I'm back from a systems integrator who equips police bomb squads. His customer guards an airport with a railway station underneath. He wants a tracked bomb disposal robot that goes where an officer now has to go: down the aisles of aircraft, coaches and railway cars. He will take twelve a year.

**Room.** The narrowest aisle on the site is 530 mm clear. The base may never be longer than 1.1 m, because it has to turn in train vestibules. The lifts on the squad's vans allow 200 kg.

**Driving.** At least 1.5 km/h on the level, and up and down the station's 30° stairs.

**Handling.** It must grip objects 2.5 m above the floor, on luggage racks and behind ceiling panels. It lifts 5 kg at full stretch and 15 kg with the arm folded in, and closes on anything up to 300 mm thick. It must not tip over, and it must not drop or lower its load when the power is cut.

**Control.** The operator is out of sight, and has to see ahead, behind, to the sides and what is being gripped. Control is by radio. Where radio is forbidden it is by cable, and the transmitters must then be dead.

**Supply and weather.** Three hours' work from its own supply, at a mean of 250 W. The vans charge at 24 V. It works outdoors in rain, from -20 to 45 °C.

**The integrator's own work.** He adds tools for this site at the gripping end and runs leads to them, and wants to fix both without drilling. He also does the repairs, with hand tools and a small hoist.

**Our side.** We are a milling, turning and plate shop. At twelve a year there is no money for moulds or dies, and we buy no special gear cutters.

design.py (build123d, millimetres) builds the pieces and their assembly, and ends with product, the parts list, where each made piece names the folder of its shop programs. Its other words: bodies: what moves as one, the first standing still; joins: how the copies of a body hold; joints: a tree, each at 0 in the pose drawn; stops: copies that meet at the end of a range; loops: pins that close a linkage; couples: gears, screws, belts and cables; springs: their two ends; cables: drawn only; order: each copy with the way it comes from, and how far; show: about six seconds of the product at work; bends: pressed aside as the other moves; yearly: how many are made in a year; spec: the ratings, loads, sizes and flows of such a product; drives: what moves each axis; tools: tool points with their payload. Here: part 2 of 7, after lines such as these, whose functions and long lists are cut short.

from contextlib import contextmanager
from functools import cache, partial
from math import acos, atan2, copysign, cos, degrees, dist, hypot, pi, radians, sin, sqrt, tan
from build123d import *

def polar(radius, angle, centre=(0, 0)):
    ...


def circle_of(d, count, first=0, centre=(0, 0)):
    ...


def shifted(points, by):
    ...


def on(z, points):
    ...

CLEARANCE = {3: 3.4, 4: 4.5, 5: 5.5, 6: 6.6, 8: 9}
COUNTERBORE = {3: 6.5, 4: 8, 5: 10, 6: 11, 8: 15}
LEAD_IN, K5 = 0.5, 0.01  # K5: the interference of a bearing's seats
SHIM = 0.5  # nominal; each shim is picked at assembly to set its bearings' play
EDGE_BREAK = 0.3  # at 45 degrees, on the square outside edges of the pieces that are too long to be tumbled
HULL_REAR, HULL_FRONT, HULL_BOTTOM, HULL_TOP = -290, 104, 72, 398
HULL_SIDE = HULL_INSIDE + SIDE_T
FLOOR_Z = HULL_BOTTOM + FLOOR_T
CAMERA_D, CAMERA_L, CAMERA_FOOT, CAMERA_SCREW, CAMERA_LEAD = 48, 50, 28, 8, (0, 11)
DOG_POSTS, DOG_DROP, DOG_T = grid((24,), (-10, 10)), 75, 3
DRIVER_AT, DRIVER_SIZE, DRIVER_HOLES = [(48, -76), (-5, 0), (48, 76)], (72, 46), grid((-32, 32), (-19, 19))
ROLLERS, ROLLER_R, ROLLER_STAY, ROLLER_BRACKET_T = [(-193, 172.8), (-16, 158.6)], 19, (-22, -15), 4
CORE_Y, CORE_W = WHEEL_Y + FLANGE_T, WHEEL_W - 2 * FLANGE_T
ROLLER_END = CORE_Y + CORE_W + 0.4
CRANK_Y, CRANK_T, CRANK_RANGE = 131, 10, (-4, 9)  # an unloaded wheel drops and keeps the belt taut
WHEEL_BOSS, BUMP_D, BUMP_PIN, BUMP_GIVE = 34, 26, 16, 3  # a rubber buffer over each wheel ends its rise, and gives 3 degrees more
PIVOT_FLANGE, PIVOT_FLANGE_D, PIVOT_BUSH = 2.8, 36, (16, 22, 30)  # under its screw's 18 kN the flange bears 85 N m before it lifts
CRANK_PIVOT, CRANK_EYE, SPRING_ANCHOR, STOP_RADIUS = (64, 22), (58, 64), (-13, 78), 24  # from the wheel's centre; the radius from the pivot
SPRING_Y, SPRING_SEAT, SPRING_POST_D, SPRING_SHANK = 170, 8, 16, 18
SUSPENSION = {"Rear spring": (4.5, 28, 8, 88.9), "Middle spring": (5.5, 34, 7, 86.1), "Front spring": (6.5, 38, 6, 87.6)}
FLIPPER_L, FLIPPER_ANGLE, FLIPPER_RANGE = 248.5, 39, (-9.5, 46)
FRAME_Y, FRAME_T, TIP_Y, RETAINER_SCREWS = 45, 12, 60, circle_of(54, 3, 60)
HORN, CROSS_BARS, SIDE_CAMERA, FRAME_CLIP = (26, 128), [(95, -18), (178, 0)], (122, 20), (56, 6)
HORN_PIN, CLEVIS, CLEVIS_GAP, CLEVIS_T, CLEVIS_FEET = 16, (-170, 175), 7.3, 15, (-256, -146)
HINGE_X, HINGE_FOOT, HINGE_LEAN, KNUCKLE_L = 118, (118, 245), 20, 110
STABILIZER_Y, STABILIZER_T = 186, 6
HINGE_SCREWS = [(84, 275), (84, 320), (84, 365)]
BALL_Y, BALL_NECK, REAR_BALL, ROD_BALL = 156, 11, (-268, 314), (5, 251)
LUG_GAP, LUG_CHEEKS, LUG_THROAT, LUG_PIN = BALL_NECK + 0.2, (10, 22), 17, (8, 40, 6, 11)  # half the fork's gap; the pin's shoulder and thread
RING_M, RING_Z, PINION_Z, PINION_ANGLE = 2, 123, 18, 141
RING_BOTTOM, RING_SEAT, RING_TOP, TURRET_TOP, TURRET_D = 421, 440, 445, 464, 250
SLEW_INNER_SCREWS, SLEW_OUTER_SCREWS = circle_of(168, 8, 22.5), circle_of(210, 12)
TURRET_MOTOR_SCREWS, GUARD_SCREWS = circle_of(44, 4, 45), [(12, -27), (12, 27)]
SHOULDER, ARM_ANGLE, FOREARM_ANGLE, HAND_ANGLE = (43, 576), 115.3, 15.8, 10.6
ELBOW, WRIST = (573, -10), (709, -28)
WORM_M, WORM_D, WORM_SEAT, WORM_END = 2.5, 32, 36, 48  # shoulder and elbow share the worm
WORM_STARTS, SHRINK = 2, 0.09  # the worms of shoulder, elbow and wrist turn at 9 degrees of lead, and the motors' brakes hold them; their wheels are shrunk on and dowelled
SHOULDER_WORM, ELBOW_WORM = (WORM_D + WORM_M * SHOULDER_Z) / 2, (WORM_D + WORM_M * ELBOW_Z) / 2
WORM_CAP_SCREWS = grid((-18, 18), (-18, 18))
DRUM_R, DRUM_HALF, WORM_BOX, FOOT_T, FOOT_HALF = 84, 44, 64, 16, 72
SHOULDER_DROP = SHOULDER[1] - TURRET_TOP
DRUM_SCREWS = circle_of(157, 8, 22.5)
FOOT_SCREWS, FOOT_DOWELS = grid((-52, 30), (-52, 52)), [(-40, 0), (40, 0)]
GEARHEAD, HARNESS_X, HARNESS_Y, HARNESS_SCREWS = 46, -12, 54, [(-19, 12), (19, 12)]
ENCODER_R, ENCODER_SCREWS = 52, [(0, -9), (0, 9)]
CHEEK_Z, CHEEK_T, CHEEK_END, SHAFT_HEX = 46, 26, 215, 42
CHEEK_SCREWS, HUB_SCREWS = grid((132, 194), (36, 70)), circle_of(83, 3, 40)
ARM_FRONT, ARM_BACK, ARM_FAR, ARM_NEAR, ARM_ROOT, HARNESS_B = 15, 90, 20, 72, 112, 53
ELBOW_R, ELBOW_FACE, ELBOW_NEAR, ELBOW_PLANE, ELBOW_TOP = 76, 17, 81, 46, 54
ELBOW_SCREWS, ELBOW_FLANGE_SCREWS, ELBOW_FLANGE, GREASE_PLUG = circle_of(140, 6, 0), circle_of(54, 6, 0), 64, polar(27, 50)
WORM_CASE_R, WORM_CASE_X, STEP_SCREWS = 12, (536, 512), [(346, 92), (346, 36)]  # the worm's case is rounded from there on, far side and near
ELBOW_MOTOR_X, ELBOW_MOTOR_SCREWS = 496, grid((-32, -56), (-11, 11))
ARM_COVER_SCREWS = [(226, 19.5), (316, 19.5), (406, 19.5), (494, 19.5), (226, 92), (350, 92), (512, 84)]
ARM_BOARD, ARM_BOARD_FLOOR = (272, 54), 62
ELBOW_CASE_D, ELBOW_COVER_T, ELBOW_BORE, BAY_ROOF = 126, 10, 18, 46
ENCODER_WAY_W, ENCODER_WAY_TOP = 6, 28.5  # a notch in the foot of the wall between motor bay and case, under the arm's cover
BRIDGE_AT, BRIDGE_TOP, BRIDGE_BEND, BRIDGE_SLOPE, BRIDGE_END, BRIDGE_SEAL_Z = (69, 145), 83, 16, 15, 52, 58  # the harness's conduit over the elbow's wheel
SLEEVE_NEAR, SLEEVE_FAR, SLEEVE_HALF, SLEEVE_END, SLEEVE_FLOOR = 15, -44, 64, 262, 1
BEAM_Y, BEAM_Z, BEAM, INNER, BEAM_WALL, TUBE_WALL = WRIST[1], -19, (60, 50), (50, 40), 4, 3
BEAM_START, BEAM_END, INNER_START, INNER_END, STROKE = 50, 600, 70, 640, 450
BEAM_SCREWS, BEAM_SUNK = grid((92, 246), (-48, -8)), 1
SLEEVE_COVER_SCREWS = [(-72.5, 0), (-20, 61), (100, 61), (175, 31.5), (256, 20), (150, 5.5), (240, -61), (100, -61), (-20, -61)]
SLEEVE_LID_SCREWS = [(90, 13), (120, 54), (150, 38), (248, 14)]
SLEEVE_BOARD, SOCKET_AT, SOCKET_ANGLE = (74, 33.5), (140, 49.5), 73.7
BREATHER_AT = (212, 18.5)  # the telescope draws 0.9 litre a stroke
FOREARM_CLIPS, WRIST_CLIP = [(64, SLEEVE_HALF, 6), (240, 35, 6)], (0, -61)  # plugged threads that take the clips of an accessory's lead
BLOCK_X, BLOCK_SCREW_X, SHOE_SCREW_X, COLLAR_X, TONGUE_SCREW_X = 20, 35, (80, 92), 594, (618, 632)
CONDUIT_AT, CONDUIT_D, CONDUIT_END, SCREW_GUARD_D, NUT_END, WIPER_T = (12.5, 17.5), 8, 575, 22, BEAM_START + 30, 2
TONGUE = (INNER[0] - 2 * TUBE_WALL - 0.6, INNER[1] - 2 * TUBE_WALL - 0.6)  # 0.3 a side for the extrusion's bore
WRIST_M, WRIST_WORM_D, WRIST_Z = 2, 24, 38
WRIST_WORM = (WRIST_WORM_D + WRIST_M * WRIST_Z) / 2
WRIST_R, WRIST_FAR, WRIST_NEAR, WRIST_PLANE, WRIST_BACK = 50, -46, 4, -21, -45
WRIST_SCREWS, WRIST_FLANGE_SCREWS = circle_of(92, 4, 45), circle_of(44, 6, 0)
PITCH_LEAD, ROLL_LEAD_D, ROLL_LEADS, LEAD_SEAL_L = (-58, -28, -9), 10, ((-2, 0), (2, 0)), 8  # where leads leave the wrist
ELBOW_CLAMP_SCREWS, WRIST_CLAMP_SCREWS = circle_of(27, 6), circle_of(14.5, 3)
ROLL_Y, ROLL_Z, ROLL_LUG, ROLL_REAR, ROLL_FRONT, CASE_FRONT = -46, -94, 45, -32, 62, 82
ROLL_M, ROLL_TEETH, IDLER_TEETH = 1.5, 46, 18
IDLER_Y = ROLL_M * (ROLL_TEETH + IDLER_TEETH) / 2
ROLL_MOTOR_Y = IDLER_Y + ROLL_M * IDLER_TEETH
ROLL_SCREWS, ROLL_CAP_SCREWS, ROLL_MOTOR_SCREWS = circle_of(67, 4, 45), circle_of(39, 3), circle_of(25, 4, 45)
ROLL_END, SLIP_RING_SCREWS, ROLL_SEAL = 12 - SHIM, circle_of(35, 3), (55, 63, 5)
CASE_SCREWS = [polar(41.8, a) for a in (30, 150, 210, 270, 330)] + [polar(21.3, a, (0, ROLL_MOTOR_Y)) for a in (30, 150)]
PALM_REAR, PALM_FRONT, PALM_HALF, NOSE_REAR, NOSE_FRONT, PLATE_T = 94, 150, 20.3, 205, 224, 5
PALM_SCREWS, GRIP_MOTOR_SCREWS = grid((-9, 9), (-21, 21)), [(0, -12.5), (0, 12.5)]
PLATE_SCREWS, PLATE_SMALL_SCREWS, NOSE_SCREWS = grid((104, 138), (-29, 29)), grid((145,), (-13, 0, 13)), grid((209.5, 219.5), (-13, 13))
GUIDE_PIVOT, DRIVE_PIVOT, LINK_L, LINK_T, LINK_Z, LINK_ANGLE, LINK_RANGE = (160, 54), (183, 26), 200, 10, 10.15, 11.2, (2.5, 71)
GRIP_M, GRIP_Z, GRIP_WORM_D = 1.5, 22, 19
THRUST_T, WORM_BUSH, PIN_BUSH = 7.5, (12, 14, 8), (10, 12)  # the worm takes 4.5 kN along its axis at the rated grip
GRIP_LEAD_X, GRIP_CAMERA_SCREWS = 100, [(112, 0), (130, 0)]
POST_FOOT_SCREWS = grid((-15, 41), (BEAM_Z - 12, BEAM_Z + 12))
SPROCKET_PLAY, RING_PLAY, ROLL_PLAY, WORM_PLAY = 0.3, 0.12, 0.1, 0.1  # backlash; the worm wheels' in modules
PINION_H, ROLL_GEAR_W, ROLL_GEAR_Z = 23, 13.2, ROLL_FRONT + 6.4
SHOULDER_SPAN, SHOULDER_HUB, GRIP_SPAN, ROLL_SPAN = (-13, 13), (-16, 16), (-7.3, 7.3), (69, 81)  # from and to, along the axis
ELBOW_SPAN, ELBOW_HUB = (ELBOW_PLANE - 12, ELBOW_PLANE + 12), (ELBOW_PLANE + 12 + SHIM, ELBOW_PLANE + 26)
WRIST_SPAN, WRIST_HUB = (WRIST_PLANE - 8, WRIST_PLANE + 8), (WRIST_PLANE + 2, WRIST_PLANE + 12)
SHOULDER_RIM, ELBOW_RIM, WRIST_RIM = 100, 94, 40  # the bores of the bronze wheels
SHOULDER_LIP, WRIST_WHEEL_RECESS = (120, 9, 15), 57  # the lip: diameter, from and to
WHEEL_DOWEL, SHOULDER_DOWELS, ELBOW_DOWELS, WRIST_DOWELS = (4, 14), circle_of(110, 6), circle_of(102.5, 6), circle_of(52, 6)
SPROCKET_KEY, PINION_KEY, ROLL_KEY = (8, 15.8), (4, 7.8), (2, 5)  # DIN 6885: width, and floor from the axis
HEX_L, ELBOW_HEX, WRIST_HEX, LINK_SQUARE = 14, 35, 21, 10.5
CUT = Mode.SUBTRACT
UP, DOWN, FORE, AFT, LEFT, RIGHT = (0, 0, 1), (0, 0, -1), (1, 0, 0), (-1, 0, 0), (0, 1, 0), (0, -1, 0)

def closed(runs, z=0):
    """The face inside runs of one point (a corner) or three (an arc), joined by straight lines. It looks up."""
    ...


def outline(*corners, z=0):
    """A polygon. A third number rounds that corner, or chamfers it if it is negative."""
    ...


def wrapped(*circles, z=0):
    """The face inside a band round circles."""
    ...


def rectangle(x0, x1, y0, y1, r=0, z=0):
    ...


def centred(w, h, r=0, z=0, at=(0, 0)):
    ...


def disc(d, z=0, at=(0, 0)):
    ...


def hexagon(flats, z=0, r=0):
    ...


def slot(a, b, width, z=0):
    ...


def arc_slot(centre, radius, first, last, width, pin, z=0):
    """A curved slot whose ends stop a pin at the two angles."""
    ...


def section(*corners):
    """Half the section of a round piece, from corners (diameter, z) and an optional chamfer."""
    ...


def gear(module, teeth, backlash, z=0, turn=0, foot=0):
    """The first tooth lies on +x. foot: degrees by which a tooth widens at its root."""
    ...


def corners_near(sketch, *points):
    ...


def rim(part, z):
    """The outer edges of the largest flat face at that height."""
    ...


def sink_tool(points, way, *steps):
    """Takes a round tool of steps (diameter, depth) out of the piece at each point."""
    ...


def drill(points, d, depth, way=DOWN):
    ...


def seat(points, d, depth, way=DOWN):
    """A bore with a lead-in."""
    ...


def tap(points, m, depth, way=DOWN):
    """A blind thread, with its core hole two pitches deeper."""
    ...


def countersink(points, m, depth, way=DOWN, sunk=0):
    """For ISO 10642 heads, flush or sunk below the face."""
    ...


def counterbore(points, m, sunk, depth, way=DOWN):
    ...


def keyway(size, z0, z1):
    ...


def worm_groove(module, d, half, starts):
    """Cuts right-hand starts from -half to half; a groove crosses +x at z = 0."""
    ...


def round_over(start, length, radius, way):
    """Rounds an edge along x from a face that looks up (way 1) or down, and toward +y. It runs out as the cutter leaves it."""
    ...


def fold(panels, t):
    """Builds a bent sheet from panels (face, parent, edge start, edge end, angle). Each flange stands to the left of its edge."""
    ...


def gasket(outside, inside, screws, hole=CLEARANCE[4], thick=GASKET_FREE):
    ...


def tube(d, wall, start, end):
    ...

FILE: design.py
@cache
def make_bell_crank():
    with BuildPart() as p:
        extrude(wrapped((0, 0, WHEEL_BOSS / 2), (CRANK_PIVOT[0] - 6, 8, 17), (CRANK_PIVOT[0] + 6, CRANK_PIVOT[1] + 4, 17), (*CRANK_EYE, 16), (14, 48, -22)), CRANK_T)
        extrude(arc_slot(CRANK_PIVOT, STOP_RADIUS, 90 + CRANK_RANGE[0], 90 + CRANK_RANGE[1] + BUMP_GIVE, 10.4, 10), CRANK_T, mode=CUT)
        drill(on(CRANK_T, [(0, 0)]), 16, CRANK_T)
        drill(on(CRANK_T, [CRANK_PIVOT]), PIVOT_BUSH[1], CRANK_T)
        drill(on(CRANK_T, [CRANK_EYE]), 8, CRANK_T)
    return p.part


@cache
def make_crank_pivot():
    journal, end = PIVOT_BUSH[0] - 0.05, PIVOT_FLANGE + PIVOT_BUSH[2] + 0.3
    with BuildPart() as p:
        revolve(section((8.5, 0), (PIVOT_FLANGE_D, 0, 0.3), (PIVOT_FLANGE_D, PIVOT_FLANGE), (journal, PIVOT_FLANGE), (journal, end, 0.5), (8.5, end)), Axis.Z)
    return p.part


def spring_post(face, foot_d, foot_h):
    """It stands on the face at that y. The spring's loop lies between its shoulder and the washer under its M8 screw."""
    shoulder, top = SPRING_Y - SPRING_SEAT / 2 - face, SPRING_Y + SPRING_SEAT / 2 - face
    with BuildPart() as p:
        revolve(section((8.5, 0), (foot_d, 0, 0.3), (foot_d, foot_h, 1), (SPRING_SHANK, foot_h), (SPRING_SHANK, shoulder), (SPRING_POST_D, shoulder), (SPRING_POST_D, top, 0.5), (8.5, top)), Axis.Z)
    return p.part


@cache
def make_hull_spring_post():
    """Under its screw's 18 kN the foot bears 94 N m before it lifts; the front spring gives 65 with the buffer squeezed."""
    return spring_post(HULL_SIDE, 40, 13)


@cache
def make_crank_spring_post():
    """Likewise 73 N m against 45."""
    return spring_post(CRANK_Y + CRANK_T, 30, 8)


def spring_hook(name):
    """From the middle of a post to the middle of the wire."""
    return (SPRING_POST_D + SUSPENSION[name][0]) / 2 + 0.05


def spring_length(name):
    """As fitted, to the middle of the hooks' wire."""
    return round(dist(CRANK_EYE, SPRING_ANCHOR) + 2 * spring_hook(name), 2)


def suspension_spring(name):
    (thick, d, turns, free), length, loop = SUSPENSION[name], spring_length(name), spring_hook(name)
    coils = (free - (turns + 1) * thick) / 2
    with BuildPart() as p:
        extrude(disc(d, coils) - disc(d - 2 * thick, coils), length - 2 * coils)
        for end, way in ((0, 1), (length, -1)):
            wire, leg = disc(thick - 0.1, end + way * loop, (loop, 0)), Vector((d - thick) / 2 - loop, 0, way * (coils - loop))
            revolve(wire, Axis((0, 0, end + way * loop), (0, way, 0)), 220)
            extrude(wire, leg.length + 0.1, dir=leg)
        extrude(disc(d + 1), length, mode=Mode.INTERSECT)
    return p.part


@cache
def make_rear_spring():
    return suspension_spring("Rear spring")


@cache
def make_middle_spring():
    return suspension_spring("Middle spring")


@cache
def make_front_spring():
    return suspension_spring("Front spring")


@cache
def make_return_roller():
    with BuildPart() as p:
        revolve(section((14.2, 0, 0.5), (2 * ROLLER_R, 0, 1), (2 * ROLLER_R, CORE_W, 1), (14.2, CORE_W, 0.5)), Axis.Z)
    return p.part


@cache
def make_roller_axle():
    collar = CORE_Y - HULL_SIDE - 0.2
    with BuildPart() as p:
        revolve(section((8.5, 0), (20, 0, 0.5), (20, collar), (14, collar), (14, ROLLER_END - HULL_SIDE, 0.5), (8.5, ROLLER_END - HULL_SIDE)), Axis.Z)
    return p.part


@cache
def make_roller_stay():
    return tube(12, 2.5, 0, ROLLER_END - HULL_SIDE)


@cache
def make_roller_bracket():
    with BuildPart() as p:
        extrude(wrapped((0, 0, 14), (*ROLLER_STAY, 9)), ROLLER_BRACKET_T)
        drill([(0, 0, ROLLER_BRACKET_T)], 8.5, ROLLER_BRACKET_T)
        drill(on(ROLLER_BRACKET_T, [ROLLER_STAY]), CLEARANCE[6], ROLLER_BRACKET_T)
    return p.part


# ================================================================ flippers
@cache
def make_flipper_frame():
    with BuildPart() as p:
        extrude(wrapped((0, 0, 35), (*CROSS_BARS[0], 17), (FLIPPER_L + 4, 0, 21), (SIDE_CAMERA[0] + 8, SIDE_CAMERA[1], 22), (112, 95, -50), (*HORN, 14)), FRAME_T)
        extrude(outline((22, 46, 7), (60, 40, 7), (32, 98, 7)), FRAME_T, mode=CUT)
        extrude(slot((FLIPPER_L - 5, 0), (FLIPPER_L + 4, 0), 16.3), FRAME_T, mode=CUT)  # the tip axle slides here to tension the belt
        drill(on(FRAME_T, [(0, 0)]), 42 - 2 * K5, FRAME_T)  # seat for a 6004 bearing
        drill(on(FRAME_T, RETAINER_SCREWS + [FRAME_CLIP]), 4, FRAME_T)
        drill(on(FRAME_T, [HORN]), HORN_PIN, FRAME_T)
        drill(on(FRAME_T, CROSS_BARS), CLEARANCE[8], FRAME_T)
        drill(on(FRAME_T, shifted([CAMERA_LEAD], SIDE_CAMERA)), 7, FRAME_T)
        drill(on(FRAME_T, shifted([(-CAMERA_SCREW, 0), (CAMERA_SCREW, 0)], SIDE_CAMERA)), CLEARANCE[4], FRAME_T)
    return p.part


@cache
def make_frame_retainer():
    """Bears on the bearing's outer ring, so that the two frames can't drift along the front shafts."""
    return clamp_ring(66, 36, RETAINER_SCREWS, 4)


def tie_rod(d, half, m):
    with BuildPart() as p:
        revolve(section((0, -half), (d, -half, 0.4), (d, half, 0.4), (0, half)), Axis.Z)
        tap([(0, 0, half)], m, 2 * m)
        tap([(0, 0, -half)], m, 2 * m, UP)
    return p.part


@cache
def make_cross_bar():
    return tie_rod(22, FRAME_Y, 8)


@cache
def make_horn_pin():
    return tie_rod(HORN_PIN - 0.04, FRAME_Y + FRAME_T, 8)


@cache
def make_clevis_pin():
    return tie_rod(11.96, CLEVIS_GAP + CLEVIS_T, 6)


@cache
def make_actuator_clevis():
    """One of two gussets that lead the actuator's thrust into the hull floor."""
    heel, toe = CLEVIS_FEET[0] - 14, CLEVIS_FEET[1] + 14
    with BuildPart() as p:
        extrude(wrapped((heel, FLOOR_Z, 0), (toe, FLOOR_Z, 0), (toe - 4, FLOOR_Z + 20, 4), (CLEVIS[0] + 26, FLOOR_Z + 40, -10), (*CLEVIS, 16), (heel + 6, FLOOR_Z + 18, 6)), CLEVIS_T)
        drill(on(CLEVIS_T, [CLEVIS]), 12, CLEVIS_T)
        tap([(x, FLOOR_Z, CLEVIS_T / 2) for x in CLEVIS_FEET], 8, 17, LEFT)
    return p.part


# ================================================================ stabilizers (x outward, y up)
def on_hinge(along, outward, start=HINGE_FOOT):
    return polar(outward, -HINGE_LEAN, polar(along, 90 - HINGE_LEAN, start))


HINGE_DOWN = (*polar(1, -90 - HINGE_LEAN), 0)


def to_plate(along, start=HINGE_FOOT):
    """Where a line square to the hinge meets the stabilizer's inner face."""
    x, y = on_hinge(along, 0, start)
    return STABILIZER_Y, y - (STABILIZER_Y - x) * tan(radians(HINGE_LEAN))


@cache
def stabilizer_panels():
    """Upper web, shelf over the track, lower web and its two turned-in edges."""
    front, rear, taper, shelf = (128, 231), (-232, 261), 73, 24
    run = dist(front, rear)
    rear_edge, front_edge = ((317, 122), (275, 20)), ((112, 26), (216, 120))
    lip = lambda edge: outline((0, 0), (dist(*edge), 0), (dist(*edge) - 5, 21, 3), (5, 21, 3))
    along = lambda edge, t: polar(t, degrees(atan2(edge[1][1] - edge[0][1], edge[1][0] - edge[0][0])), edge[0])
    lower = outline((0, 0), (run - taper, 0), (run - taper, 3), along(rear_edge, dist(*rear_edge) + 11), along(rear_edge, -7), (334, 128, 4), (331, 148, 6), along(front_edge, dist(*front_edge) + 12), along(front_edge, -12), (0, 4))
    return [(outline(front, (128, 398, 4), (36, 396, 6), (-85, 282, 20), (-231, 273, 3), rear),),
            (outline((0, 0), (run, 0), (run, shelf), (taper, shelf), (0, 3)), 0, front, rear, 90),
            (lower, 1, (taper, shelf), (run, shelf), -90),
            (lip(rear_edge), 2, *rear_edge, -25),
            (lip(front_edge), 2, *front_edge, -25)]


@cache
def make_right_stabilizer():
    with BuildPart() as p:
        fold(stabilizer_panels(), STABILIZER_T)
    return p.part


@cache
def make_left_stabilizer():
    with BuildPart() as p:
        add(make_right_stabilizer())
        mirror(about=Plane.XY, mode=Mode.REPLACE)
    return p.part


@cache
def make_stabilizer_knuckle():
    with BuildPart() as p:
        extrude(outline(on_hinge(0, -9.5), (*on_hinge(0, 22), 10), (STABILIZER_Y, 238), to_plate(KNUCKLE_L), on_hinge(KNUCKLE_L, -9.5), z=-10), 20)
        drill(on(0, [on_hinge(KNUCKLE_L, 0)]), 10.1, KNUCKLE_L, HINGE_DOWN)
    return p.part


@cache
def make_stabilizer_doubler():
    """Side view. It lies inside the web, along the weld of the knuckle, and is welded all round."""
    edge = HINGE_X - 10
    with BuildPart() as p:
        extrude(outline((edge, 239), (edge, 391), (40, 389, 6), (22, 371, 6), (22, 246, 6)), STABILIZER_T)
    return p.part


@cache
def make_actuator_lug():
    """A fork, which holds the rod's ball in double shear. Its root is wide, since welding softens it."""
    ball, low, high = (BALL_Y, ROD_BALL[1]), -LUG_GAP - LUG_CHEEKS[0], LUG_GAP + LUG_CHEEKS[1]
    at, (d, shoulder, m, thread) = lambda along, outward, r=0: (*on_hinge(along, outward, ball), r), LUG_PIN
    with BuildPart() as p:
        extrude(outline(at(high, -11, 2), at(LUG_GAP, -11, 1), at(LUG_GAP, LUG_THROAT, 3), at(-LUG_GAP, LUG_THROAT, 3), at(-LUG_GAP, -11, 1), at(low, -11, 2), at(low, 26, 6),
                        to_plate(0, ball), to_plate(high + 14, ball), at(high, 9, 4), z=-10), 20)
        up = [-v for v in HINGE_DOWN]
        sink_tool(on(0, [on_hinge(low, 0, ball)]), up, (d + 0.1, 0), (d + 0.1, shoulder - 0.2), (m, shoulder - 0.2), (m, high - low))
    return p.part


@cache
def make_hinge_bracket():
    half, low, high = HINGE_X - HULL_FRONT, -0.2, KNUCKLE_L + 0.2
    with BuildPart() as p:
        extrude(outline((70, 246, 6), (*on_hinge(-15, 13), 3), (*on_hinge(low, 13), 1), (*on_hinge(low, -22), 5.5), (*on_hinge(high, -22), 5.5), (*on_hinge(high, 13), 1),
                        (*on_hinge(high + 15, 13), 3), (*on_hinge(high + 15, -50), 10), (70, 380, 6), z=-half), 2 * half)
        drill(on(half, HINGE_SCREWS), CLEARANCE[8], 2 * half)
        drill(on(0, [on_hinge(high + 15, 0)]), 10.1, 15, HINGE_DOWN)
        drill(on(0, [on_hinge(low, 0)]), 8, 30, HINGE_DOWN)
    return p.part


# ================================================================ turret
@cache
def make_ring_gear():
    with BuildPart() as p:
        extrude(gear(RING_M, RING_Z, RING_PLAY, RING_BOTTOM), RING_TOP - RING_BOTTOM)
        seat([(0, 0, RING_BOTTOM)], 225.05, RING_SEAT - RING_BOTTOM, UP)
        seat([(0, 0, RING_TOP)], 190, RING_TOP - RING_SEAT)
        drill(on(RING_TOP, SLEW_OUTER_SCREWS), CLEARANCE[6], RING_TOP - RING_SEAT)
    return p.part


@cache
def make_turret_pinion():
    with BuildPart() as p:
        extrude(gear(RING_M, PINION_Z, RING_PLAY), PINION_H)
        seat([(0, 0, 0)], 12, PINION_H, UP)
        keyway(PINION_KEY, 0, PINION_H)
    return p.part


@cache
def make_pinion_guard():
    """x points away from the turret."""
    with BuildPart() as p:
        extrude(outline((-10, -34, 2), (30, -34, 14), (30, 34, 14), (-10, 34, 2)), 40)
        chamfer(rim(p, 40), 1)
        extrude(wrapped((-30, 0, 22), (3, 0, 22)), 37, mode=CUT)
        countersink(on(40, GUARD_SCREWS), 4, 40)
    return p.part


def on_turret(points):
    """From x and z of the shoulder housing to the turret plate's x and y."""
    return [(SHOULDER[0] + x, -z) for x, z in points]


MOTOR_WAY = on_turret([(-WORM_BOX - GEARHEAD / 2, 0)])[0]


@cache
def make_turret_plate():
    thick = TURRET_TOP - RING_TOP
    with BuildPart() as p:
        revolve(section((0, RING_TOP - 4), (189.94, RING_TOP - 4, 0.5), (189.94, RING_TOP), (TURRET_D, RING_TOP, 0.5), (TURRET_D, TURRET_TOP, 1.5), (0, TURRET_TOP)), Axis.Z)
        counterbore(on(TURRET_TOP, SLEW_OUTER_SCREWS), 6, 7, thick)
        sink_tool(on(TURRET_TOP, SLEW_OUTER_SCREWS), DOWN, (COUNTERBORE[6] + 2 * EDGE_BREAK, 0), (COUNTERBORE[6], EDGE_BREAK))
        sink_tool([(*MOTOR_WAY, TURRET_TOP)], DOWN, (53, 0), (52, 0.5), (52, 4), (46, 4), (46, thick + 4))  # for the shoulder's motor and its seal
        drill(on(TURRET_TOP, on_turret([(HARNESS_X, -HARNESS_Y)])), 14, thick + 4)
        drill(on(TURRET_TOP, on_turret(FOOT_SCREWS)), 8, thick + 4)
        drill(on(TURRET_TOP, on_turret(FOOT_DOWELS)), 5.98, thick + 4)
        tap(on(RING_TOP - 4, DOG_POSTS), 5, 12, UP)
    return p.part


# ================================================================ shoulder
def encoder_points(angle, centre=(0, 0)):
    return [polar(hypot(ENCODER_R, y), angle + degrees(atan2(y, ENCODER_R)), centre) for _, y in ENCODER_SCREWS]


@cache
def make_shoulder_housing():
    mouth, bottom = DRUM_HALF - 8, -SHOULDER_DROP
    with BuildPart() as p:
        with BuildSketch(Plane.XY.offset(-DRUM_HALF)) as s:
            Circle(DRUM_R)
            add(rectangle(-WORM_BOX, WORM_BOX, bottom, -30))
            fillet(corners_near(s, (-WORM_BOX, -54), (WORM_BOX, -54)), 10.5)
        extrude(amount=DRUM_HALF + mouth)
        extrude(rectangle(-WORM_BOX + 3, WORM_BOX - 11, bottom, bottom + FOOT_T, z=-FOOT_HALF), 2 * FOOT_HALF)
        seat([(0, 0, mouth)], 144, mouth + 22)
        seat([(0, 0, -22)], 80 - K5, 14)  # 32010 cup
        seat([(0, 0, -DRUM_HALF)], 68, 8, UP)  # lip seal
        for side in (-1, 1):
            seat([(side * WORM_BOX, -SHOULDER_WORM, 0)], 40 - K5, WORM_BOX, (-side, 0, 0))  # one bore for both 7203 bearings of the worm
            tap([(side * WORM_BOX, y - SHOULDER_WORM, z) for y, z in WORM_CAP_SCREWS], 4, 10, (-side, 0, 0))
            drill([(HARNESS_X + x, bottom, side * (DRUM_HALF + z)) for x, z in HARNESS_SCREWS], 4, FOOT_T, LEFT)
        drill([(HARNESS_X, bottom, -HARNESS_Y)], 12.5, FOOT_T, LEFT)  # the right cover is a plugged spare, and the foot stays shut under it
        tap(on(mouth, DRUM_SCREWS), 4, 9)
        tap(on(-22, encoder_points(225)), 3, 6)
        drill([(HARNESS_X, -68, -DRUM_HALF)], 5.5, 22, UP)  # the encoder's lead
        drill([(x, bottom, z) for x, z in FOOT_SCREWS], CLEARANCE[8], FOOT_T, LEFT)
        drill([(x, bottom, z) for x, z in FOOT_DOWELS], 6.1, 5, LEFT)
    return p.part

@cache
def make_shoulder_cover():
    with BuildPart() as p:
        revolve(section((80 - K5, 16, 0.5), (96, 16, 1), (96, 31), (143.94, 31, 0.5), (143.94, 36), (2 * DRUM_R, 36), (2 * DRUM_R, DRUM_HALF, 1.5), (68, DRUM_HALF, 0.5), (68, 36 + SHIM), (80 - K5, 36 + SHIM)), Axis.Z)
        countersink(on(DRUM_HALF, DRUM_SCREWS), 4, 8)
    return p.part


@cache
def make_shoulder_shaft():
    """The wheel is shrunk on its flange and dowelled to its lip."""
    end, low, hub, seat, (lip, under, over) = CHEEK_Z + HEX_L, SHOULDER_SPAN[0], SHOULDER_HUB[1], SHOULDER_RIM + SHRINK, SHOULDER_LIP
    with BuildPart() as p:
        revolve(section((24, -end, 1), (50 + K5, -end), (50 + K5, -hub), (62, -hub), (62, low), (seat, low, 1), (seat, under), (lip, under), (lip, over, 0.5), (62, over), (62, hub), (50 + K5, hub),
                        (50 + K5, end), (24, end, 1)), Axis.Z)
        for z in (CHEEK_Z, -end):
            extrude(disc(52, z) - hexagon(SHAFT_HEX - 0.05, z), HEX_L, mode=CUT)
        drill(on(over, SHOULDER_DOWELS), WHEEL_DOWEL[0] - 0.02, over - under)
    return p.part


def worm(module, d, starts, thread, neck, journal, rear, front, tang, eased=0):
    """rear and front: the bearing's shoulder and the shaft's end. A slot in the rear end takes the gearmotor's tang. The front journal is thinner by eased."""
    tip, run_out = d + 2 * module, 2 * module  # the thread's ends are bevelled, so that no feather edge chips off
    with BuildPart() as p:
        revolve(section((0, rear[1]), (journal, rear[1], 0.5), (journal, rear[0]), (neck, rear[0]), (neck, -thread), (tip, -thread, run_out), (tip, thread, run_out), (neck, thread),
                        (neck, front[0]), (journal - eased, front[0]), (journal - eased, front[1], 0.5), (0, front[1])), Axis.Z)
        worm_groove(module, d, thread, starts)
        extrude(centred(2 * journal, tang + 0.1, z=rear[1]), 1.5 * tang, mode=CUT)
    return p.part


WORMS = {"Arm worm": (WORM_M, WORM_D, WORM_STARTS, 24, 23, 17 + K5, (-WORM_SEAT, -WORM_END), (WORM_SEAT, WORM_END), 6),
         "Wrist worm": (WRIST_M, WRIST_WORM_D, WORM_STARTS, 17, 15, 10 + K5, (-24, -33), (24, 32.5), 4),
         "Jaw worm": (GRIP_M, GRIP_WORM_D, 1, 12, 14.8, 11.98, (PALM_FRONT + THRUST_T - DRIVE_PIVOT[0], -47), (NOSE_REAR - THRUST_T - DRIVE_PIVOT[0], 30), 4)}


@cache
def make_arm_worm():
    return worm(*WORMS["Arm worm"])


def worm_cap(spigot):
    with BuildPart() as p:
        extrude(centred(GEARHEAD, GEARHEAD, 5), 6)
        extrude(disc(39.95, -spigot), spigot)
        chamfer(rim(p, -spigot), 0.5)
        drill([(0, 0, -spigot)], 33, 3, UP)
        countersink(on(6, WORM_CAP_SCREWS), 4, 6)
    return p.part


@cache
def make_shoulder_worm_cap():
    return worm_cap(WORM_BOX - WORM_END - SHIM)


@cache
def make_elbow_worm_cap():
    return worm_cap(ELBOW_TOP - WORM_END - SHIM)


@cache
def make_harness_cover():
    """Stands on the housing's foot, against the drum: y up, z outward."""
    with BuildPart() as p:
        extrude(outline((-29, 0), (29, 0), (29, 22, 4), (13, 36, 4), (-13, 36, 4), (-29, 22, 4)), 24)
        chamfer(rim(p, 24), 1.5)
        extrude(outline((-10, -8), (10, -8), (10, 32, 5.5), (-10, 32, 5.5)), 18, mode=CUT)
        drill([(0, 16, 24)], 12, 6)
        counterbore([(x, 36, z) for x, z in HARNESS_SCREWS], 4, 31, 36, RIGHT)
    return p.part


# ================================================================ lower arm
@cache
def make_right_cheek():
    top = CHEEK_Z + CHEEK_T
    with BuildPart() as p:
        extrude(wrapped((0, 0, 50), (108, -25, -40), (CHEEK_END, ARM_FRONT, 0), (CHEEK_END, ARM_BACK, 0), (108, ARM_BACK - 25, 29), z=CHEEK_Z), CHEEK_T)
        chamfer([e for e in rim(p, top) if e.center().X < CHEEK_END - 0.1], 2)
        extrude(outline((120, 24, 6.5), (206, 24, 6.5), (206, 82, 6.5), (110, 85, 6.5), z=top - 6), 6, mode=CUT)
        extrude(outline((58, -2, 6.5), (110, 24, 6.5), (100, 84, 6.5), (34, 48, 6.5), z=top - 6), 6, mode=CUT)
        drill([(0, 0, top)], 74, 12)
        extrude(hexagon(SHAFT_HEX, CHEEK_Z), CHEEK_T, mode=CUT)
        way = polar(30, 30)
        extrude(wrapped((*way, 6.5), (112, HARNESS_B - 19.5, -13), (CHEEK_END + 10, HARNESS_B, 6.5), (108, HARNESS_B - 12, 18.5), z=CHEEK_Z), 11, mode=CUT)  # harness channel
        extrude(slot(way, (44, 20), 13, CHEEK_Z), 18, mode=CUT)
        counterbore(on(top - 6, CHEEK_SCREWS), 8, 8, CHEEK_T - 6)
        tap(on(top, HUB_SCREWS), 4, 9)
    return p.part


@cache
def make_left_cheek():
    with BuildPart() as p:
        add(make_right_cheek())
        mirror(about=Plane.XY, mode=Mode.REPLACE)
    return p.part


def hub_cover(gland):
    with BuildPart() as p:
        revolve(section((0, 0), (93, 0), (93, 5, 1), (0, 5)), Axis.Z)
        countersink(on(5, circle_of(83, 3)), 4, 5)
        if gland:
            drill([(0, 0, 5)], 12, 5)
    return p.part


@cache
def make_hub_cover():
    return hub_cover(False)


@cache
def make_hub_gland_cover():
    return hub_cover(True)


@cache
def make_fork_block():
    with BuildPart() as p:
        extrude(rectangle(ARM_ROOT, CHEEK_END, ARM_FRONT, ARM_BACK, 3, z=-CHEEK_Z), CHEEK_Z + ELBOW_FACE)
        drill([(163, HARNESS_B, ELBOW_FACE)], 44, CHEEK_Z + ELBOW_FACE)
        tap(on(ELBOW_FACE, CHEEK_SCREWS), 8, 18)
        tap(on(-CHEEK_Z, CHEEK_SCREWS), 8, 20, UP)
    return p.part


ELBOW_AXLE = ELBOW[1] + ELBOW_WORM
ELBOW_ENCODER_ANGLE, HARNESS_SEAL = 255, (CHEEK_END, HARNESS_B, CHEEK_Z + 6)
BRIDGE_RUN = (BRIDGE_AT[0] - 2 * BRIDGE_BEND) / cos(radians(BRIDGE_SLOPE))  # between its two bends
BRIDGE_KNEES = [(BRIDGE_AT[0] - BRIDGE_BEND, BRIDGE_TOP - BRIDGE_BEND - BRIDGE_RUN * sin(radians(BRIDGE_SLOPE))), (BRIDGE_BEND, BRIDGE_TOP - BRIDGE_BEND)]  # their centres: radius and z


@cache
def make_lower_arm():
    x, y = ELBOW
    top = x + ELBOW_TOP
    with BuildPart() as p:
        with BuildSketch(Plane.XY.offset(ARM_FAR)) as s:
            add(outline((ARM_ROOT, ARM_FRONT, 3), (x, ARM_FRONT), (top, 30), (top, ARM_BACK), (372, ARM_BACK, 14), (360, ARM_BACK + 9, 14), (222, ARM_BACK + 9, 14), (210, ARM_BACK, 14), (ARM_ROOT, ARM_BACK, 3)))
            add(disc(2 * ELBOW_R, at=ELBOW))
            fillet(corners_near(s, (x - 72, ARM_FRONT), (top, y + 53)), 10.5)
        extrude(amount=ARM_NEAR - ARM_FAR)
        with BuildSketch(Plane.XY.offset(ARM_NEAR)) as s:  # the collar under the elbow
            add(outline((470, ARM_FRONT), (x, ARM_FRONT), (x, 50), (497, 50, 6.5), (497, ARM_BACK), (470, ARM_BACK)))
            add(disc(2 * ELBOW_R, at=ELBOW))
            fillet(corners_near(s, (x - 72, ARM_FRONT)), 10.5)
            fillet(corners_near(s, (x - 57, 50)), 3.5)
        extrude(amount=6)
        extrude(disc(2 * ELBOW_R, ARM_NEAR + 6, ELBOW), ELBOW_NEAR - ARM_NEAR - 6)
        extrude(disc(92, ELBOW_FACE, ELBOW), ARM_FAR - ELBOW_FACE)
        extrude(outline((ARM_ROOT, ARM_FRONT, 3), (CHEEK_END - 10, ARM_FRONT), (CHEEK_END - 10, ARM_BACK), (ARM_ROOT, ARM_BACK, 3), z=ELBOW_FACE), ARM_FAR - ELBOW_FACE)  # land for the fork block
        extrude(rectangle(100, CHEEK_END, 0, 110, z=CHEEK_Z), CHEEK_T, mode=CUT)  # rebate for the right cheek
        # The inside is: motor bay, board bay and harness way.
        extrude(rectangle(232, 503, 24, 86, 6.5, ARM_FAR), ARM_BOARD_FLOOR - ARM_FAR, mode=CUT)
        extrude(rectangle(312, 503, 24, 86, 6.5, ARM_FAR), ARM_NEAR - 4 - ARM_FAR, mode=CUT)
        bay_end = polar(BRIDGE_AT[0] + 2.2, BRIDGE_AT[1], ELBOW)  # a wall parts the bay from the worm's greased case
        extrude(slot((490, bay_end[1]), bay_end, 13, ARM_FAR), BAY_ROOF - ARM_FAR, mode=CUT)
        extrude(slot((CHEEK_END + 14.5, HARNESS_B), (245, HARNESS_B), 13, ARM_FAR), ARM_BOARD_FLOOR - ARM_FAR, mode=CUT)
        drill([HARNESS_SEAL], 11, 14, FORE)
        extrude(disc(ELBOW_CASE_D, 25, ELBOW) - disc(80, 25, ELBOW), ELBOW_NEAR - 25, mode=CUT)
        drill([(x, y, ELBOW_NEAR)], ELBOW_CASE_D, ELBOW_NEAR - 55)
        extrude(slot(*[polar(r, BRIDGE_AT[1], ELBOW) for r in (55, BRIDGE_AT[0] - 3)], 13, 56), ELBOW_NEAR - 56, mode=CUT)
        drill([(*polar(*BRIDGE_AT, ELBOW), ELBOW_NEAR)], CONDUIT_D + 0.2, ELBOW_NEAR - BAY_ROOF)
        extrude(slot(bay_end, polar(ELBOW_CASE_D / 2, BRIDGE_AT[1], ELBOW), ENCODER_WAY_W, ARM_FAR), ENCODER_WAY_TOP - ARM_FAR, mode=CUT)
        seat([(x, y, 55)], 68 - K5, 16)  # 32008 cups
        seat([(x, y, ELBOW_FACE)], 68 - K5, 19, UP)
        drill([(x, y, 39)], 61, 3)
        extrude(disc(84, ELBOW_FACE, ELBOW) - disc(76, ELBOW_FACE, ELBOW), 3, mode=CUT)  # face seal
        extrude(rectangle(top, top + 40, ELBOW_AXLE - 29, ARM_BACK + 20, 6.5, ARM_FAR), ELBOW_NEAR - ARM_FAR, mode=CUT)  # land for the worm's cap
        sink_tool([(top, ELBOW_AXLE, ELBOW_PLANE)], AFT, (40 - K5, 0), (40 - K5, ELBOW_TOP + WORM_END), (33, ELBOW_TOP + WORM_END), (33, ELBOW_TOP + WORM_END + 3), (18, ELBOW_TOP + WORM_END + 3), (18, top - 500))
        tap([(top, ELBOW_AXLE + u, ELBOW_PLANE + v) for u, v in WORM_CAP_SCREWS], 4, 10, AFT)
        drill(on(CHEEK_Z, CHEEK_SCREWS), CLEARANCE[8], CHEEK_Z - ELBOW_FACE)
        countersink(on(ARM_NEAR, shifted(ELBOW_MOTOR_SCREWS, (ELBOW_MOTOR_X, ELBOW_AXLE))), 4, 4)
        tap(on(ELBOW_NEAR, shifted(ELBOW_SCREWS, ELBOW)), 4, 12)
        tap(on(ARM_FAR, ARM_COVER_SCREWS), 3, 6, UP)
        tap(on(ARM_BOARD_FLOOR, shifted(DRIVER_HOLES, ARM_BOARD)), 3, 6.5, UP)
        drill(on(25, encoder_points(ELBOW_ENCODER_ANGLE, ELBOW)), 3, 5)
        tap(on(ARM_NEAR, STEP_SCREWS[:1]), 4, 9)
        drill(on(ARM_NEAR, STEP_SCREWS[1:]), 4, 4)
        for start, z, way in zip(WORM_CASE_X, (ARM_FAR, ARM_NEAR), (-1, 1)):
            round_over((start, ARM_BACK, z), top - start, WORM_CASE_R, way)
    return p.part


@cache
def make_lower_arm_cover():
    with BuildPart() as p:
        extrude(outline((CHEEK_END + 2, ARM_FRONT, 2), (533, ARM_FRONT, 3), (533, 42, 6), (520, 52, 6), (520, ARM_BACK, 3), (372, ARM_BACK, 14), (360, ARM_BACK + 8, 14), (CHEEK_END + 2, ARM_BACK + 8, 2)), 3)
        countersink(on(0, ARM_COVER_SCREWS), 3, 3, UP)
    return p.part


# ================================================================ elbow
@cache
def make_elbow_hub():
    """A bell round the bearings; the wheel is shrunk on its skirt and dowelled to its flange."""
    (low, high), (floor, top), seat = ELBOW_SPAN, ELBOW_HUB, ELBOW_RIM + SHRINK
    with BuildPart() as p:
        revolve(section((0, floor), (84, floor), (84, low), (seat, low, 1), (seat, high), (112, high), (112, high + 6, 0.5), (94, high + 6), (56, top), (0, top)), Axis.Z)
        extrude(hexagon(ELBOW_HEX, floor), top - floor, mode=CUT)
        drill(on(high + 6, ELBOW_DOWELS), WHEEL_DOWEL[0] - 0.02, 6)
    return p.part


@cache
def make_elbow_conduit():
    """Takes the harness from the motor bay over the wheel into the shaft, so that it meets neither grease nor anything that turns. It lies in the XZ plane."""
    outer, inner = BRIDGE_KNEES
    bend = lambda centre, first, last: [(x, 0, z) for x, z in (polar(BRIDGE_BEND, a, centre) for a in (first, (first + last) / 2, last))]
    rise, fall = bend(outer, 0, 90 - BRIDGE_SLOPE), bend(inner, 90 - BRIDGE_SLOPE, 180)
    with BuildPart() as p:
        with BuildLine() as way:
            Line((BRIDGE_AT[0], 0, BAY_ROOF - 2), rise[0])
            ThreePointArc(*rise)
            Line(rise[-1], fall[0])
            ThreePointArc(*fall)
            Line(fall[-1], (0, 0, BRIDGE_END))
        sweep(Pos(BRIDGE_AT[0], 0, BAY_ROOF - 2) * (disc(CONDUIT_D) - disc(CONDUIT_D - 2)), way.line)
    return p.part


@cache
def make_elbow_shaft():
    """A hexagon at each end carries the torque: one in the hub, one in the sleeve."""
    floor, top = ELBOW_HUB
    with BuildPart() as p:
        extrude(hexagon(ELBOW_FLANGE - 0.06, 6, 7), SLEEVE_NEAR - 6)
        chamfer(rim(p, 6), 0.5)
        revolve(section((0, SLEEVE_NEAR), (48, SLEEVE_NEAR), (48, ELBOW_FACE), (40 + K5, ELBOW_FACE), (40 + K5, top), (0, top)), Axis.Z)
        extrude(disc(42, floor - 1) - hexagon(ELBOW_HEX - 0.05, floor - 1), top - floor + 1, mode=CUT)
        seat([(0, 0, 6)], ELBOW_BORE, top - 6, UP)
        tap(on(top, ELBOW_CLAMP_SCREWS), 4, 10)
        drill(on(6, ELBOW_FLANGE_SCREWS), 6, 9, UP)
    return p.part


def clamp_ring(outer, bore, screws, m):
    with BuildPart() as p:
        extrude(disc(outer), 3)
        drill([(0, 0, 3)], bore, 3)
        drill(on(3, screws), CLEARANCE[m], 3)
    return p.part


@cache
def make_elbow_clamp_ring():
    return clamp_ring(50, ELBOW_BORE, ELBOW_CLAMP_SCREWS, 4)


@cache
def make_elbow_cover():
    top, spigot = ELBOW_COVER_T, ELBOW_CASE_D - 0.1
    with BuildPart() as p:
        revolve(section((0, top - 3), (118, top - 3), (118, -2), (spigot, -2, 0.5), (spigot, 0), (2 * ELBOW_R, 0), (2 * ELBOW_R, top, 1.5), (0, top)), Axis.Z)
        countersink(on(top, ELBOW_SCREWS), 4, top)
        drill(on(top, [GREASE_PLUG]), 4, 3)
    return p.part


# ================================================================ forearm
SLEEVE_TOP = [(SLEEVE_END, 35, 2), (163, 35, 11), (152, 46, 3), (128, 53, 11), (118, SLEEVE_HALF, 4)]


def sleeve_outline(z):
    rear = sqrt(ELBOW_R**2 - SLEEVE_HALF**2)
    with BuildSketch() as s:
        add(outline((0, -SLEEVE_HALF), (SLEEVE_END, -SLEEVE_HALF, 2), *SLEEVE_TOP, (0, SLEEVE_HALF)))
        add(closed([[(0, -SLEEVE_HALF)], [(0, SLEEVE_HALF)], [(-rear, SLEEVE_HALF), (-ELBOW_R, 0), (-rear, -SLEEVE_HALF)]]))
    return Pos(0, 0, z) * s.face()


@cache
def make_forearm_sleeve():
    low, high = BEAM_Y - BEAM[0] / 2, BEAM_Y + BEAM[0] / 2 + 0.3
    with BuildPart() as p:
        extrude(sleeve_outline(SLEEVE_FAR), SLEEVE_NEAR - SLEEVE_FAR)
        extrude(outline((80, 4, 6), (280, 4), (280, 80), (80, 80), z=SLEEVE_NEAR - 4), 4, mode=CUT)
        extrude(outline((80, -55, 6), (80, -80), (280, -80), (280, -55), z=SLEEVE_NEAR - 4), 4, mode=CUT)
        # The inside is: motor and board bays, the beam's bed and the harness way.
        extrude(outline((-36, low, 12), (280, low), (280, high), (56, high, 3), (56, 9, 3), (250, 9, 6.5), (250, 28, 6.5), (158, 28, 3), (148, 41, 6.5), (125, 47, 3), (115, -low, 6.5), (-36, -low, 12),
                        (-62, 30, 40), (-70, 0, 60), (-62, -30, 40), z=SLEEVE_FAR), SLEEVE_FLOOR - SLEEVE_FAR, mode=CUT)
        extrude(rectangle(BEAM_START - 7, 280, low, high, 6.5, SLEEVE_FAR), BEAM[1], mode=CUT)
        extrude(slot((135, 18.5), (228, 18.5), 13, SLEEVE_FLOOR), 14, mode=CUT)
        extrude(hexagon(ELBOW_FLANGE, 6, 7), SLEEVE_NEAR - 6, mode=CUT)
        drill([(0, 0, 6)], 19, 5)
        countersink(on(SLEEVE_FLOOR, ELBOW_FLANGE_SCREWS), 6, 5, UP)
        countersink(on(SLEEVE_NEAR, BEAM_SCREWS), 4, 9, sunk=BEAM_SUNK)
        countersink([(BLOCK_SCREW_X, -SLEEVE_HALF, BEAM_Z + z) for z in (-10, 10)], 5, 6, LEFT)
        tap(on(SLEEVE_FAR, SLEEVE_COVER_SCREWS), 3, 7, UP)
        tap(on(SLEEVE_NEAR - 4, SLEEVE_LID_SCREWS), 3, 7)
        tap(on(SLEEVE_FLOOR, shifted(DRIVER_HOLES, SLEEVE_BOARD)), 3, 6.5, UP)
        drill([(x, SLEEVE_HALF, z) for x, z in POST_FOOT_SCREWS], 5, 6, RIGHT)
        tap(FOREARM_CLIPS, 4, 7, RIGHT)
        drill([(*polar(2, SOCKET_ANGLE, SOCKET_AT), BEAM_Z)], 12, 11, (*polar(-1, SOCKET_ANGLE), 0))
    return p.part


@cache
def make_sleeve_cover():
    with BuildPart() as p:
        extrude(sleeve_outline(0), 4)
        countersink(on(0, SLEEVE_COVER_SCREWS), 3, 4, UP)
        drill([(*BREATHER_AT, 0)], 12, 4, UP)
    return p.part


@cache
def make_sleeve_lid():
    with BuildPart() as p:
        extrude(outline((82, 6, 5), (SLEEVE_END - 2, 6, 2), *shifted([(SLEEVE_TOP[0][0] - 2, 35, 2)] + SLEEVE_TOP[1:], (0, -1)), (82, SLEEVE_HALF - 1, 2)), 2)
        drill(on(2, SLEEVE_LID_SCREWS), CLEARANCE[3], 2)
    return p.part


# Along the telescope z runs forward, x toward the robot's left and y up.
def box_tube(size, wall, start, end):
    extrude(centred(size[1], size[0], wall, start), end - start)
    extrude(centred(size[1] - 2 * wall, size[0] - 2 * wall, 0, start), end - start, mode=CUT)


@cache
def make_outer_tube():
    with BuildPart() as p:
        box_tube(BEAM, BEAM_WALL, BEAM_START, BEAM_END)
        drill([(-BEAM[1] / 2, y - BEAM_Y, x) for x, y in BEAM_SCREWS], 4, BEAM_WALL, FORE)
        for s in (-1, 1):
            drill([(s * BEAM[1] / 2, y, COLLAR_X) for y in (-14, 14)], 3, BEAM_WALL, (-s, 0, 0))
    return p.part


@cache
def make_inner_tube():
    with BuildPart() as p:
        box_tube(INNER, TUBE_WALL, INNER_START, INNER_END)
        for s in (-1, 1):
            countersink([(-5, s * INNER[0] / 2, z) for z in SHOE_SCREW_X], 3, TUBE_WALL, (0, -s, 0))
            drill([(0, s * INNER[0] / 2, z) for z in TONGUE_SCREW_X], CLEARANCE[5], TUBE_WALL, (0, -s, 0))
    return p.part


@cache
def make_slide_shoe():
    (x, y), (u, v) = (size / 2 - BEAM_WALL - 0.25 for size in BEAM[::-1]), (at - CONDUIT_D / 2 - 0.7 for at in CONDUIT_AT)
    with BuildPart() as p:
        extrude(outline((-x, -14), (2.6 - x, -y, 1), (x, -y, 1), (x, y, 1), (2.6 - x, y, 1), (-x, 14), z=BEAM_START), INNER_START - BEAM_START)
        extrude(centred(TONGUE[1] + 0.3, TONGUE[0] + 0.3, 1, INNER_START), 30)
        extrude(outline((u, v, 5.2), (40, v), (40, 40), (u, 40), z=BEAM_START), 50, mode=CUT)
        extrude(slot((0, -18), (0, 18), 11, BEAM_START), 10, mode=CUT)
        drill([(0, 0, BEAM_START)], 24.1, NUT_END - BEAM_START, UP)
        seat([(0, 0, INNER_START + 30)], SCREW_GUARD_D - 0.1, 20)
        tap(on(BEAM_START + 10, [(0, -18), (0, 18)]), 4, 13, UP)
        for s in (-1, 1):
            tap([(-5, s * (TONGUE[0] + 0.3) / 2, z) for z in SHOE_SCREW_X], 3, 8, (0, -s, 0))
    return p.part


@cache
def make_cord_conduit():
    """Leads the wrist's cord past the shoe, to where its loop can roll."""
    return tube(CONDUIT_D, 1, BLOCK_X, CONDUIT_END)


@cache
def make_screw_guard():
    """Keeps that loop off the lead screw."""
    return tube(SCREW_GUARD_D, 1, NUT_END + 1, NUT_END + STROKE + 15)


@cache
def make_thrust_block():
    with BuildPart() as p:
        extrude(centred(40, BEAM[0], 1, BLOCK_X), BEAM_START - BLOCK_X)
        drill(on(BEAM_START, [CONDUIT_AT]), CONDUIT_D + 0.1, BEAM_START - BLOCK_X)
        seat([(0, 0, BLOCK_X)], 30 - K5, 27, UP)  # 3200 bearing
        drill([(0, 0, BEAM_START)], 23, 3)
        tap(on(BLOCK_X, [(0, -23), (0, 23)]), 4, 9, UP)
        tap([(x, -BEAM[0] / 2, BLOCK_SCREW_X) for x in (-10, 10)], 5, 11, LEFT)
    return p.part


@cache
def make_guide_collar():
    floor = BEAM_END + 0.85 * WIPER_T
    with BuildPart() as p:
        extrude(centred(BEAM[1] + 8, BEAM[0] + 8, 5, BEAM_END - 12), 22)
        extrude(centred(BEAM[1] + 0.6, BEAM[0] + 0.6, 3.1, BEAM_END - 12), floor - BEAM_END + 12, mode=CUT)
        extrude(centred(INNER[1] + 0.5, INNER[0] + 0.5, 3.2, floor), 10, mode=CUT)
        for s in (-1, 1):
            countersink([(s * (BEAM[1] / 2 + 4), y, COLLAR_X) for y in (-14, 14)], 3, 4, (-s, 0, 0))
    return p.part


@cache
def make_tube_wiper():
    """The collar squeezes it on the outer tube's end."""
    return gasket(centred(BEAM[1], BEAM[0], BEAM_WALL), centred(INNER[1] - 0.6, INNER[0] - 0.6, TUBE_WALL - 0.3), [], thick=WIPER_T)


# ================================================================ wrist
@cache
def make_wrist_housing():
    neck, bottom = INNER_END - WRIST[0], -WRIST_WORM - 19
    with BuildPart() as p:
        with BuildSketch(Plane.XY.offset(WRIST_FAR)) as s:
            Circle(WRIST_R)
            add(outline((neck, 29, 2), (neck, -28, 2), (WRIST_BACK, -28, 6.5), (WRIST_BACK, bottom, 2), (38, bottom, 4), (38, 0), (0, 29)))
            fillet(corners_near(s, (-41, 29), (38, -32)), 6.5)
        extrude(amount=WRIST_NEAR - WRIST_FAR)
        extrude(Plane.YZ * centred(*TONGUE, z=neck - 31, at=(0, BEAM_Z)), 31)
        chamfer(p.faces().sort_by(Axis.X)[0].edges(), 1)
        extrude(rectangle(neck - 1, -WRIST_R - 9, -40, 40, z=WRIST_NEAR - 3), 3, mode=CUT)  # the neck steps down to the tube
        extrude(disc(83, -38) - disc(55, -38), 38 + WRIST_NEAR, mode=CUT)
        drill([(0, 0, WRIST_NEAR)], 83, WRIST_NEAR + 20)
        seat([(0, 0, -20)], 47 - K5, 12)  # 6005 bearings
        seat([(0, 0, WRIST_FAR)], 47 - K5, 12, UP)
        drill([(0, 0, -32)], 41, 2)
        sink_tool([(WRIST_BACK, -WRIST_WORM, WRIST_PLANE)], FORE, (30 - K5, 0), (30 - K5, 33 - WRIST_BACK), (24, 33 - WRIST_BACK), (24, 34.5 - WRIST_BACK))  # 7200 bearings
        tap([(WRIST_BACK, -WRIST_WORM, WRIST_PLANE + z) for z in (-19.5, 19.5)], 4, 9, FORE)
        drill([(neck - 31, 0, -9)], 10, 64, FORE)
        drill([PITCH_LEAD], 7, -PITCH_LEAD[1], LEFT)
        for side in (-1, 1):
            tap([(x - WRIST[0], side * TONGUE[0] / 2, BEAM_Z) for x in TONGUE_SCREW_X], 5, 10, (0, -side, 0))
        tap(on(WRIST_NEAR, WRIST_SCREWS), 3, 7)
        tap(on(WRIST_NEAR, [WRIST_CLIP]), 4, 7)
    return p.part


@cache
def make_wrist_cover():
    with BuildPart() as p:
        revolve(section((0, 4), (76, 4), (76, 0), (2 * WRIST_R, 0), (2 * WRIST_R, 3), (82, 3), (82, 9, 1.5), (0, 9)), Axis.Z)
        countersink(on(3, WRIST_SCREWS), 3, 3)
    return p.part


@cache
def make_wrist_worm():
    """No anvil reaches the bearing in the blind seat, so the front journal slides into it, with 0.03 of play for retaining compound."""
    return worm(*WORMS["Wrist worm"], eased=K5 + 0.03)


@cache
def make_wrist_hub():
    """The wheel's web is shrunk on its boss and dowelled to its flange."""
    high, (floor, top), seat = WRIST_SPAN[1], WRIST_HUB, WRIST_RIM + SHRINK / 2
    with BuildPart() as p:
        revolve(section((0, floor), (seat, floor, 0.5), (seat, high), (64, high), (64, top, 0.5), (0, top)), Axis.Z)
        extrude(hexagon(WRIST_HEX, floor), top - floor, mode=CUT)
        drill(on(top, WRIST_DOWELS), WHEEL_DOWEL[0] - 0.02, top - high)
    return p.part


@cache
def make_wrist_shaft():
    with BuildPart() as p:
        revolve(section((8.5, -55, 1), (56.95, -55, 0.5), (56.95, -48), (31, -48), (31, WRIST_FAR), (25 + K5, WRIST_FAR), (25 + K5, WRIST_HUB[1]), (8.5, WRIST_HUB[1])), Axis.Z)
        extrude(disc(27, -19.3) - hexagon(WRIST_HEX - 0.05, -19.3), 11, mode=CUT)
        tap(on(WRIST_HUB[1], WRIST_CLAMP_SCREWS), 3, 7)
        countersink(on(-48, WRIST_FLANGE_SCREWS), 5, 7)
    return p.part


@cache
def make_wrist_clamp_ring():
    return clamp_ring(32, 8.2, WRIST_CLAMP_SCREWS, 3)


# Along the roll axis z runs forward, x toward the robot's left and y up.
@cache
def make_roll_housing():
    with BuildPart() as p:
        with BuildSketch(Plane.XY.offset(ROLL_REAR)) as s:
            Circle(38)
            add(outline((-ROLL_LUG, -8, 4), (-20, -26), (-28, 20), (-28, 32 - ROLL_Y, 3), (-ROLL_LUG, 32 - ROLL_Y, 3)))
            fillet(corners_near(s, (-28, 26), (-35, -15)), 10.5)
        extrude(amount=ROLL_FRONT - ROLL_REAR)
        seat([(0, 0, ROLL_FRONT)], 58.03, 7)  # 6809 bearings; a tight seat would take their play, so they sit in retaining compound
        seat([(0, 0, ROLL_REAR)], 58.03, 19 - ROLL_REAR, UP)
        drill([(0, 0, ROLL_FRONT - 7)], 54, 36)
        seat([(-ROLL_LUG, -ROLL_Y, 0)], 57, 6, FORE)
        drill([(6 - ROLL_LUG, -ROLL_Y, 0)], ROLL_LEAD_D, 14, FORE)
        tap([(6 - ROLL_LUG, y - ROLL_Y, z) for z, y in WRIST_FLANGE_SCREWS if y < -1], 5, 10, FORE)
        drill([(6 - ROLL_LUG, y - ROLL_Y, z) for z, y in WRIST_FLANGE_SCREWS if y > -1], 5, 12, FORE)
        tap(on(ROLL_FRONT, ROLL_SCREWS), 4, 8)
        tap(on(ROLL_REAR, ROLL_SCREWS), 4, 8, UP)
    return p.part


def gear_case_outline(z):
    return wrapped((0, 0, ROLL_LUG), (45, 54, -22), (0, ROLL_MOTOR_Y, 26), (-45, 54, -22), z=z)


@cache
def make_roll_gear_case():
    floor = ROLL_FRONT + 6
    with BuildPart() as p:
        extrude(gear_case_outline(ROLL_FRONT), CASE_FRONT - ROLL_FRONT)
        with BuildSketch(Plane.XY.offset(floor)):
            Circle(38.5)
            add(slot((0, 20), (0, ROLL_MOTOR_Y), 33))
        extrude(amount=CASE_FRONT - floor, mode=CUT)
        drill([(0, 0, floor)], 54, 6)
        drill([(0, IDLER_Y, floor)], 7.98, 6)
        drill([(0, ROLL_MOTOR_Y, floor)], 14.5, 6)
        countersink(on(floor, ROLL_SCREWS), 4, 6)
        countersink(on(floor, shifted(ROLL_MOTOR_SCREWS, (0, ROLL_MOTOR_Y))), 3, 6)
        tap(on(CASE_FRONT, CASE_SCREWS), 3, 7)
    return p.part


@cache
def make_roll_case_cover():
    with BuildPart() as p:
        extrude(gear_case_outline(0), 6)
        seat([(0, 0, 6)], ROLL_SEAL[1], 6)
        drill([(0, IDLER_Y, 6)], 8.03, 6)  # carries the idler's pin at its other end
        countersink(on(6, CASE_SCREWS), 3, 6)
    return p.part


@cache
def make_roll_rear_cover():
    with BuildPart() as p:
        revolve(section((22, 0, 0.5), (76, 0), (76, 5, 0.5), (22, 5, 0.5)), Axis.Z)
        countersink(on(5, ROLL_SCREWS), 4, 5)
        drill(on(5, SLIP_RING_SCREWS), 3, 5)
    return p.part


@cache
def make_roll_shaft():
    low, high = ROLL_SPAN
    with BuildPart() as p:
        revolve(section((32.6, ROLL_END), (45 + K5, ROLL_END, 0.3), (45 + K5, ROLL_FRONT), (49.5, ROLL_FRONT), (49.5, low), (ROLL_SEAL[0], low), (ROLL_SEAL[0], PALM_REAR, 1), (32.6, PALM_REAR, 0.5)), Axis.Z)
        extrude(gear(ROLL_M, ROLL_TEETH, ROLL_PLAY, low) - disc(40, low), high - low)
        tap(on(PALM_REAR, PALM_SCREWS), 4, 10)
        tap(on(ROLL_END, ROLL_CAP_SCREWS), 3, 7, UP)
    return p.part

@cache
def make_roll_end_cap():
    return clamp_ring(49.5, 9.1, ROLL_CAP_SCREWS, 3)


def small_gear(bore, keyed):
    with BuildPart() as p:
        extrude(gear(ROLL_M, IDLER_TEETH, ROLL_PLAY), ROLL_GEAR_W)
        seat([(0, 0, 0)], bore, ROLL_GEAR_W, UP)
        if keyed:
            keyway(ROLL_KEY, 0, ROLL_GEAR_W)
    return p.part


@cache
def make_roll_pinion():
    return small_gear(8, True)


@cache
def make_roll_idler():
    return small_gear(8.03, False)


# ================================================================ gripper
@cache
def make_palm():
    """z along the roll axis."""
    with BuildPart() as p:
        extrude(centred(2 * PALM_HALF, 72, 2, PALM_REAR), PALM_FRONT - PALM_REAR)
        seat([(0, 0, PALM_REAR)], 32.2, 36, UP)
        seat([(0, 0, PALM_FRONT)], WORM_BUSH[1], 20)
        counterbore(on(PALM_FRONT, PALM_SCREWS), 4, 25, PALM_FRONT - PALM_REAR)
        counterbore(on(PALM_FRONT, GRIP_MOTOR_SCREWS), 3, 5, 20)
        for s in (-1, 1):
            tap([(s * PALM_HALF, y, x) for x, y in PLATE_SCREWS], 4, 8, (-s, 0, 0))
            tap([(s * PALM_HALF, y, x) for x, y in PLATE_SMALL_SCREWS], 3, 6.5, (-s, 0, 0))
        drill([(PALM_HALF, 0, GRIP_LEAD_X)], 5.5, 5, AFT)  # the camera's lead
    return p.part
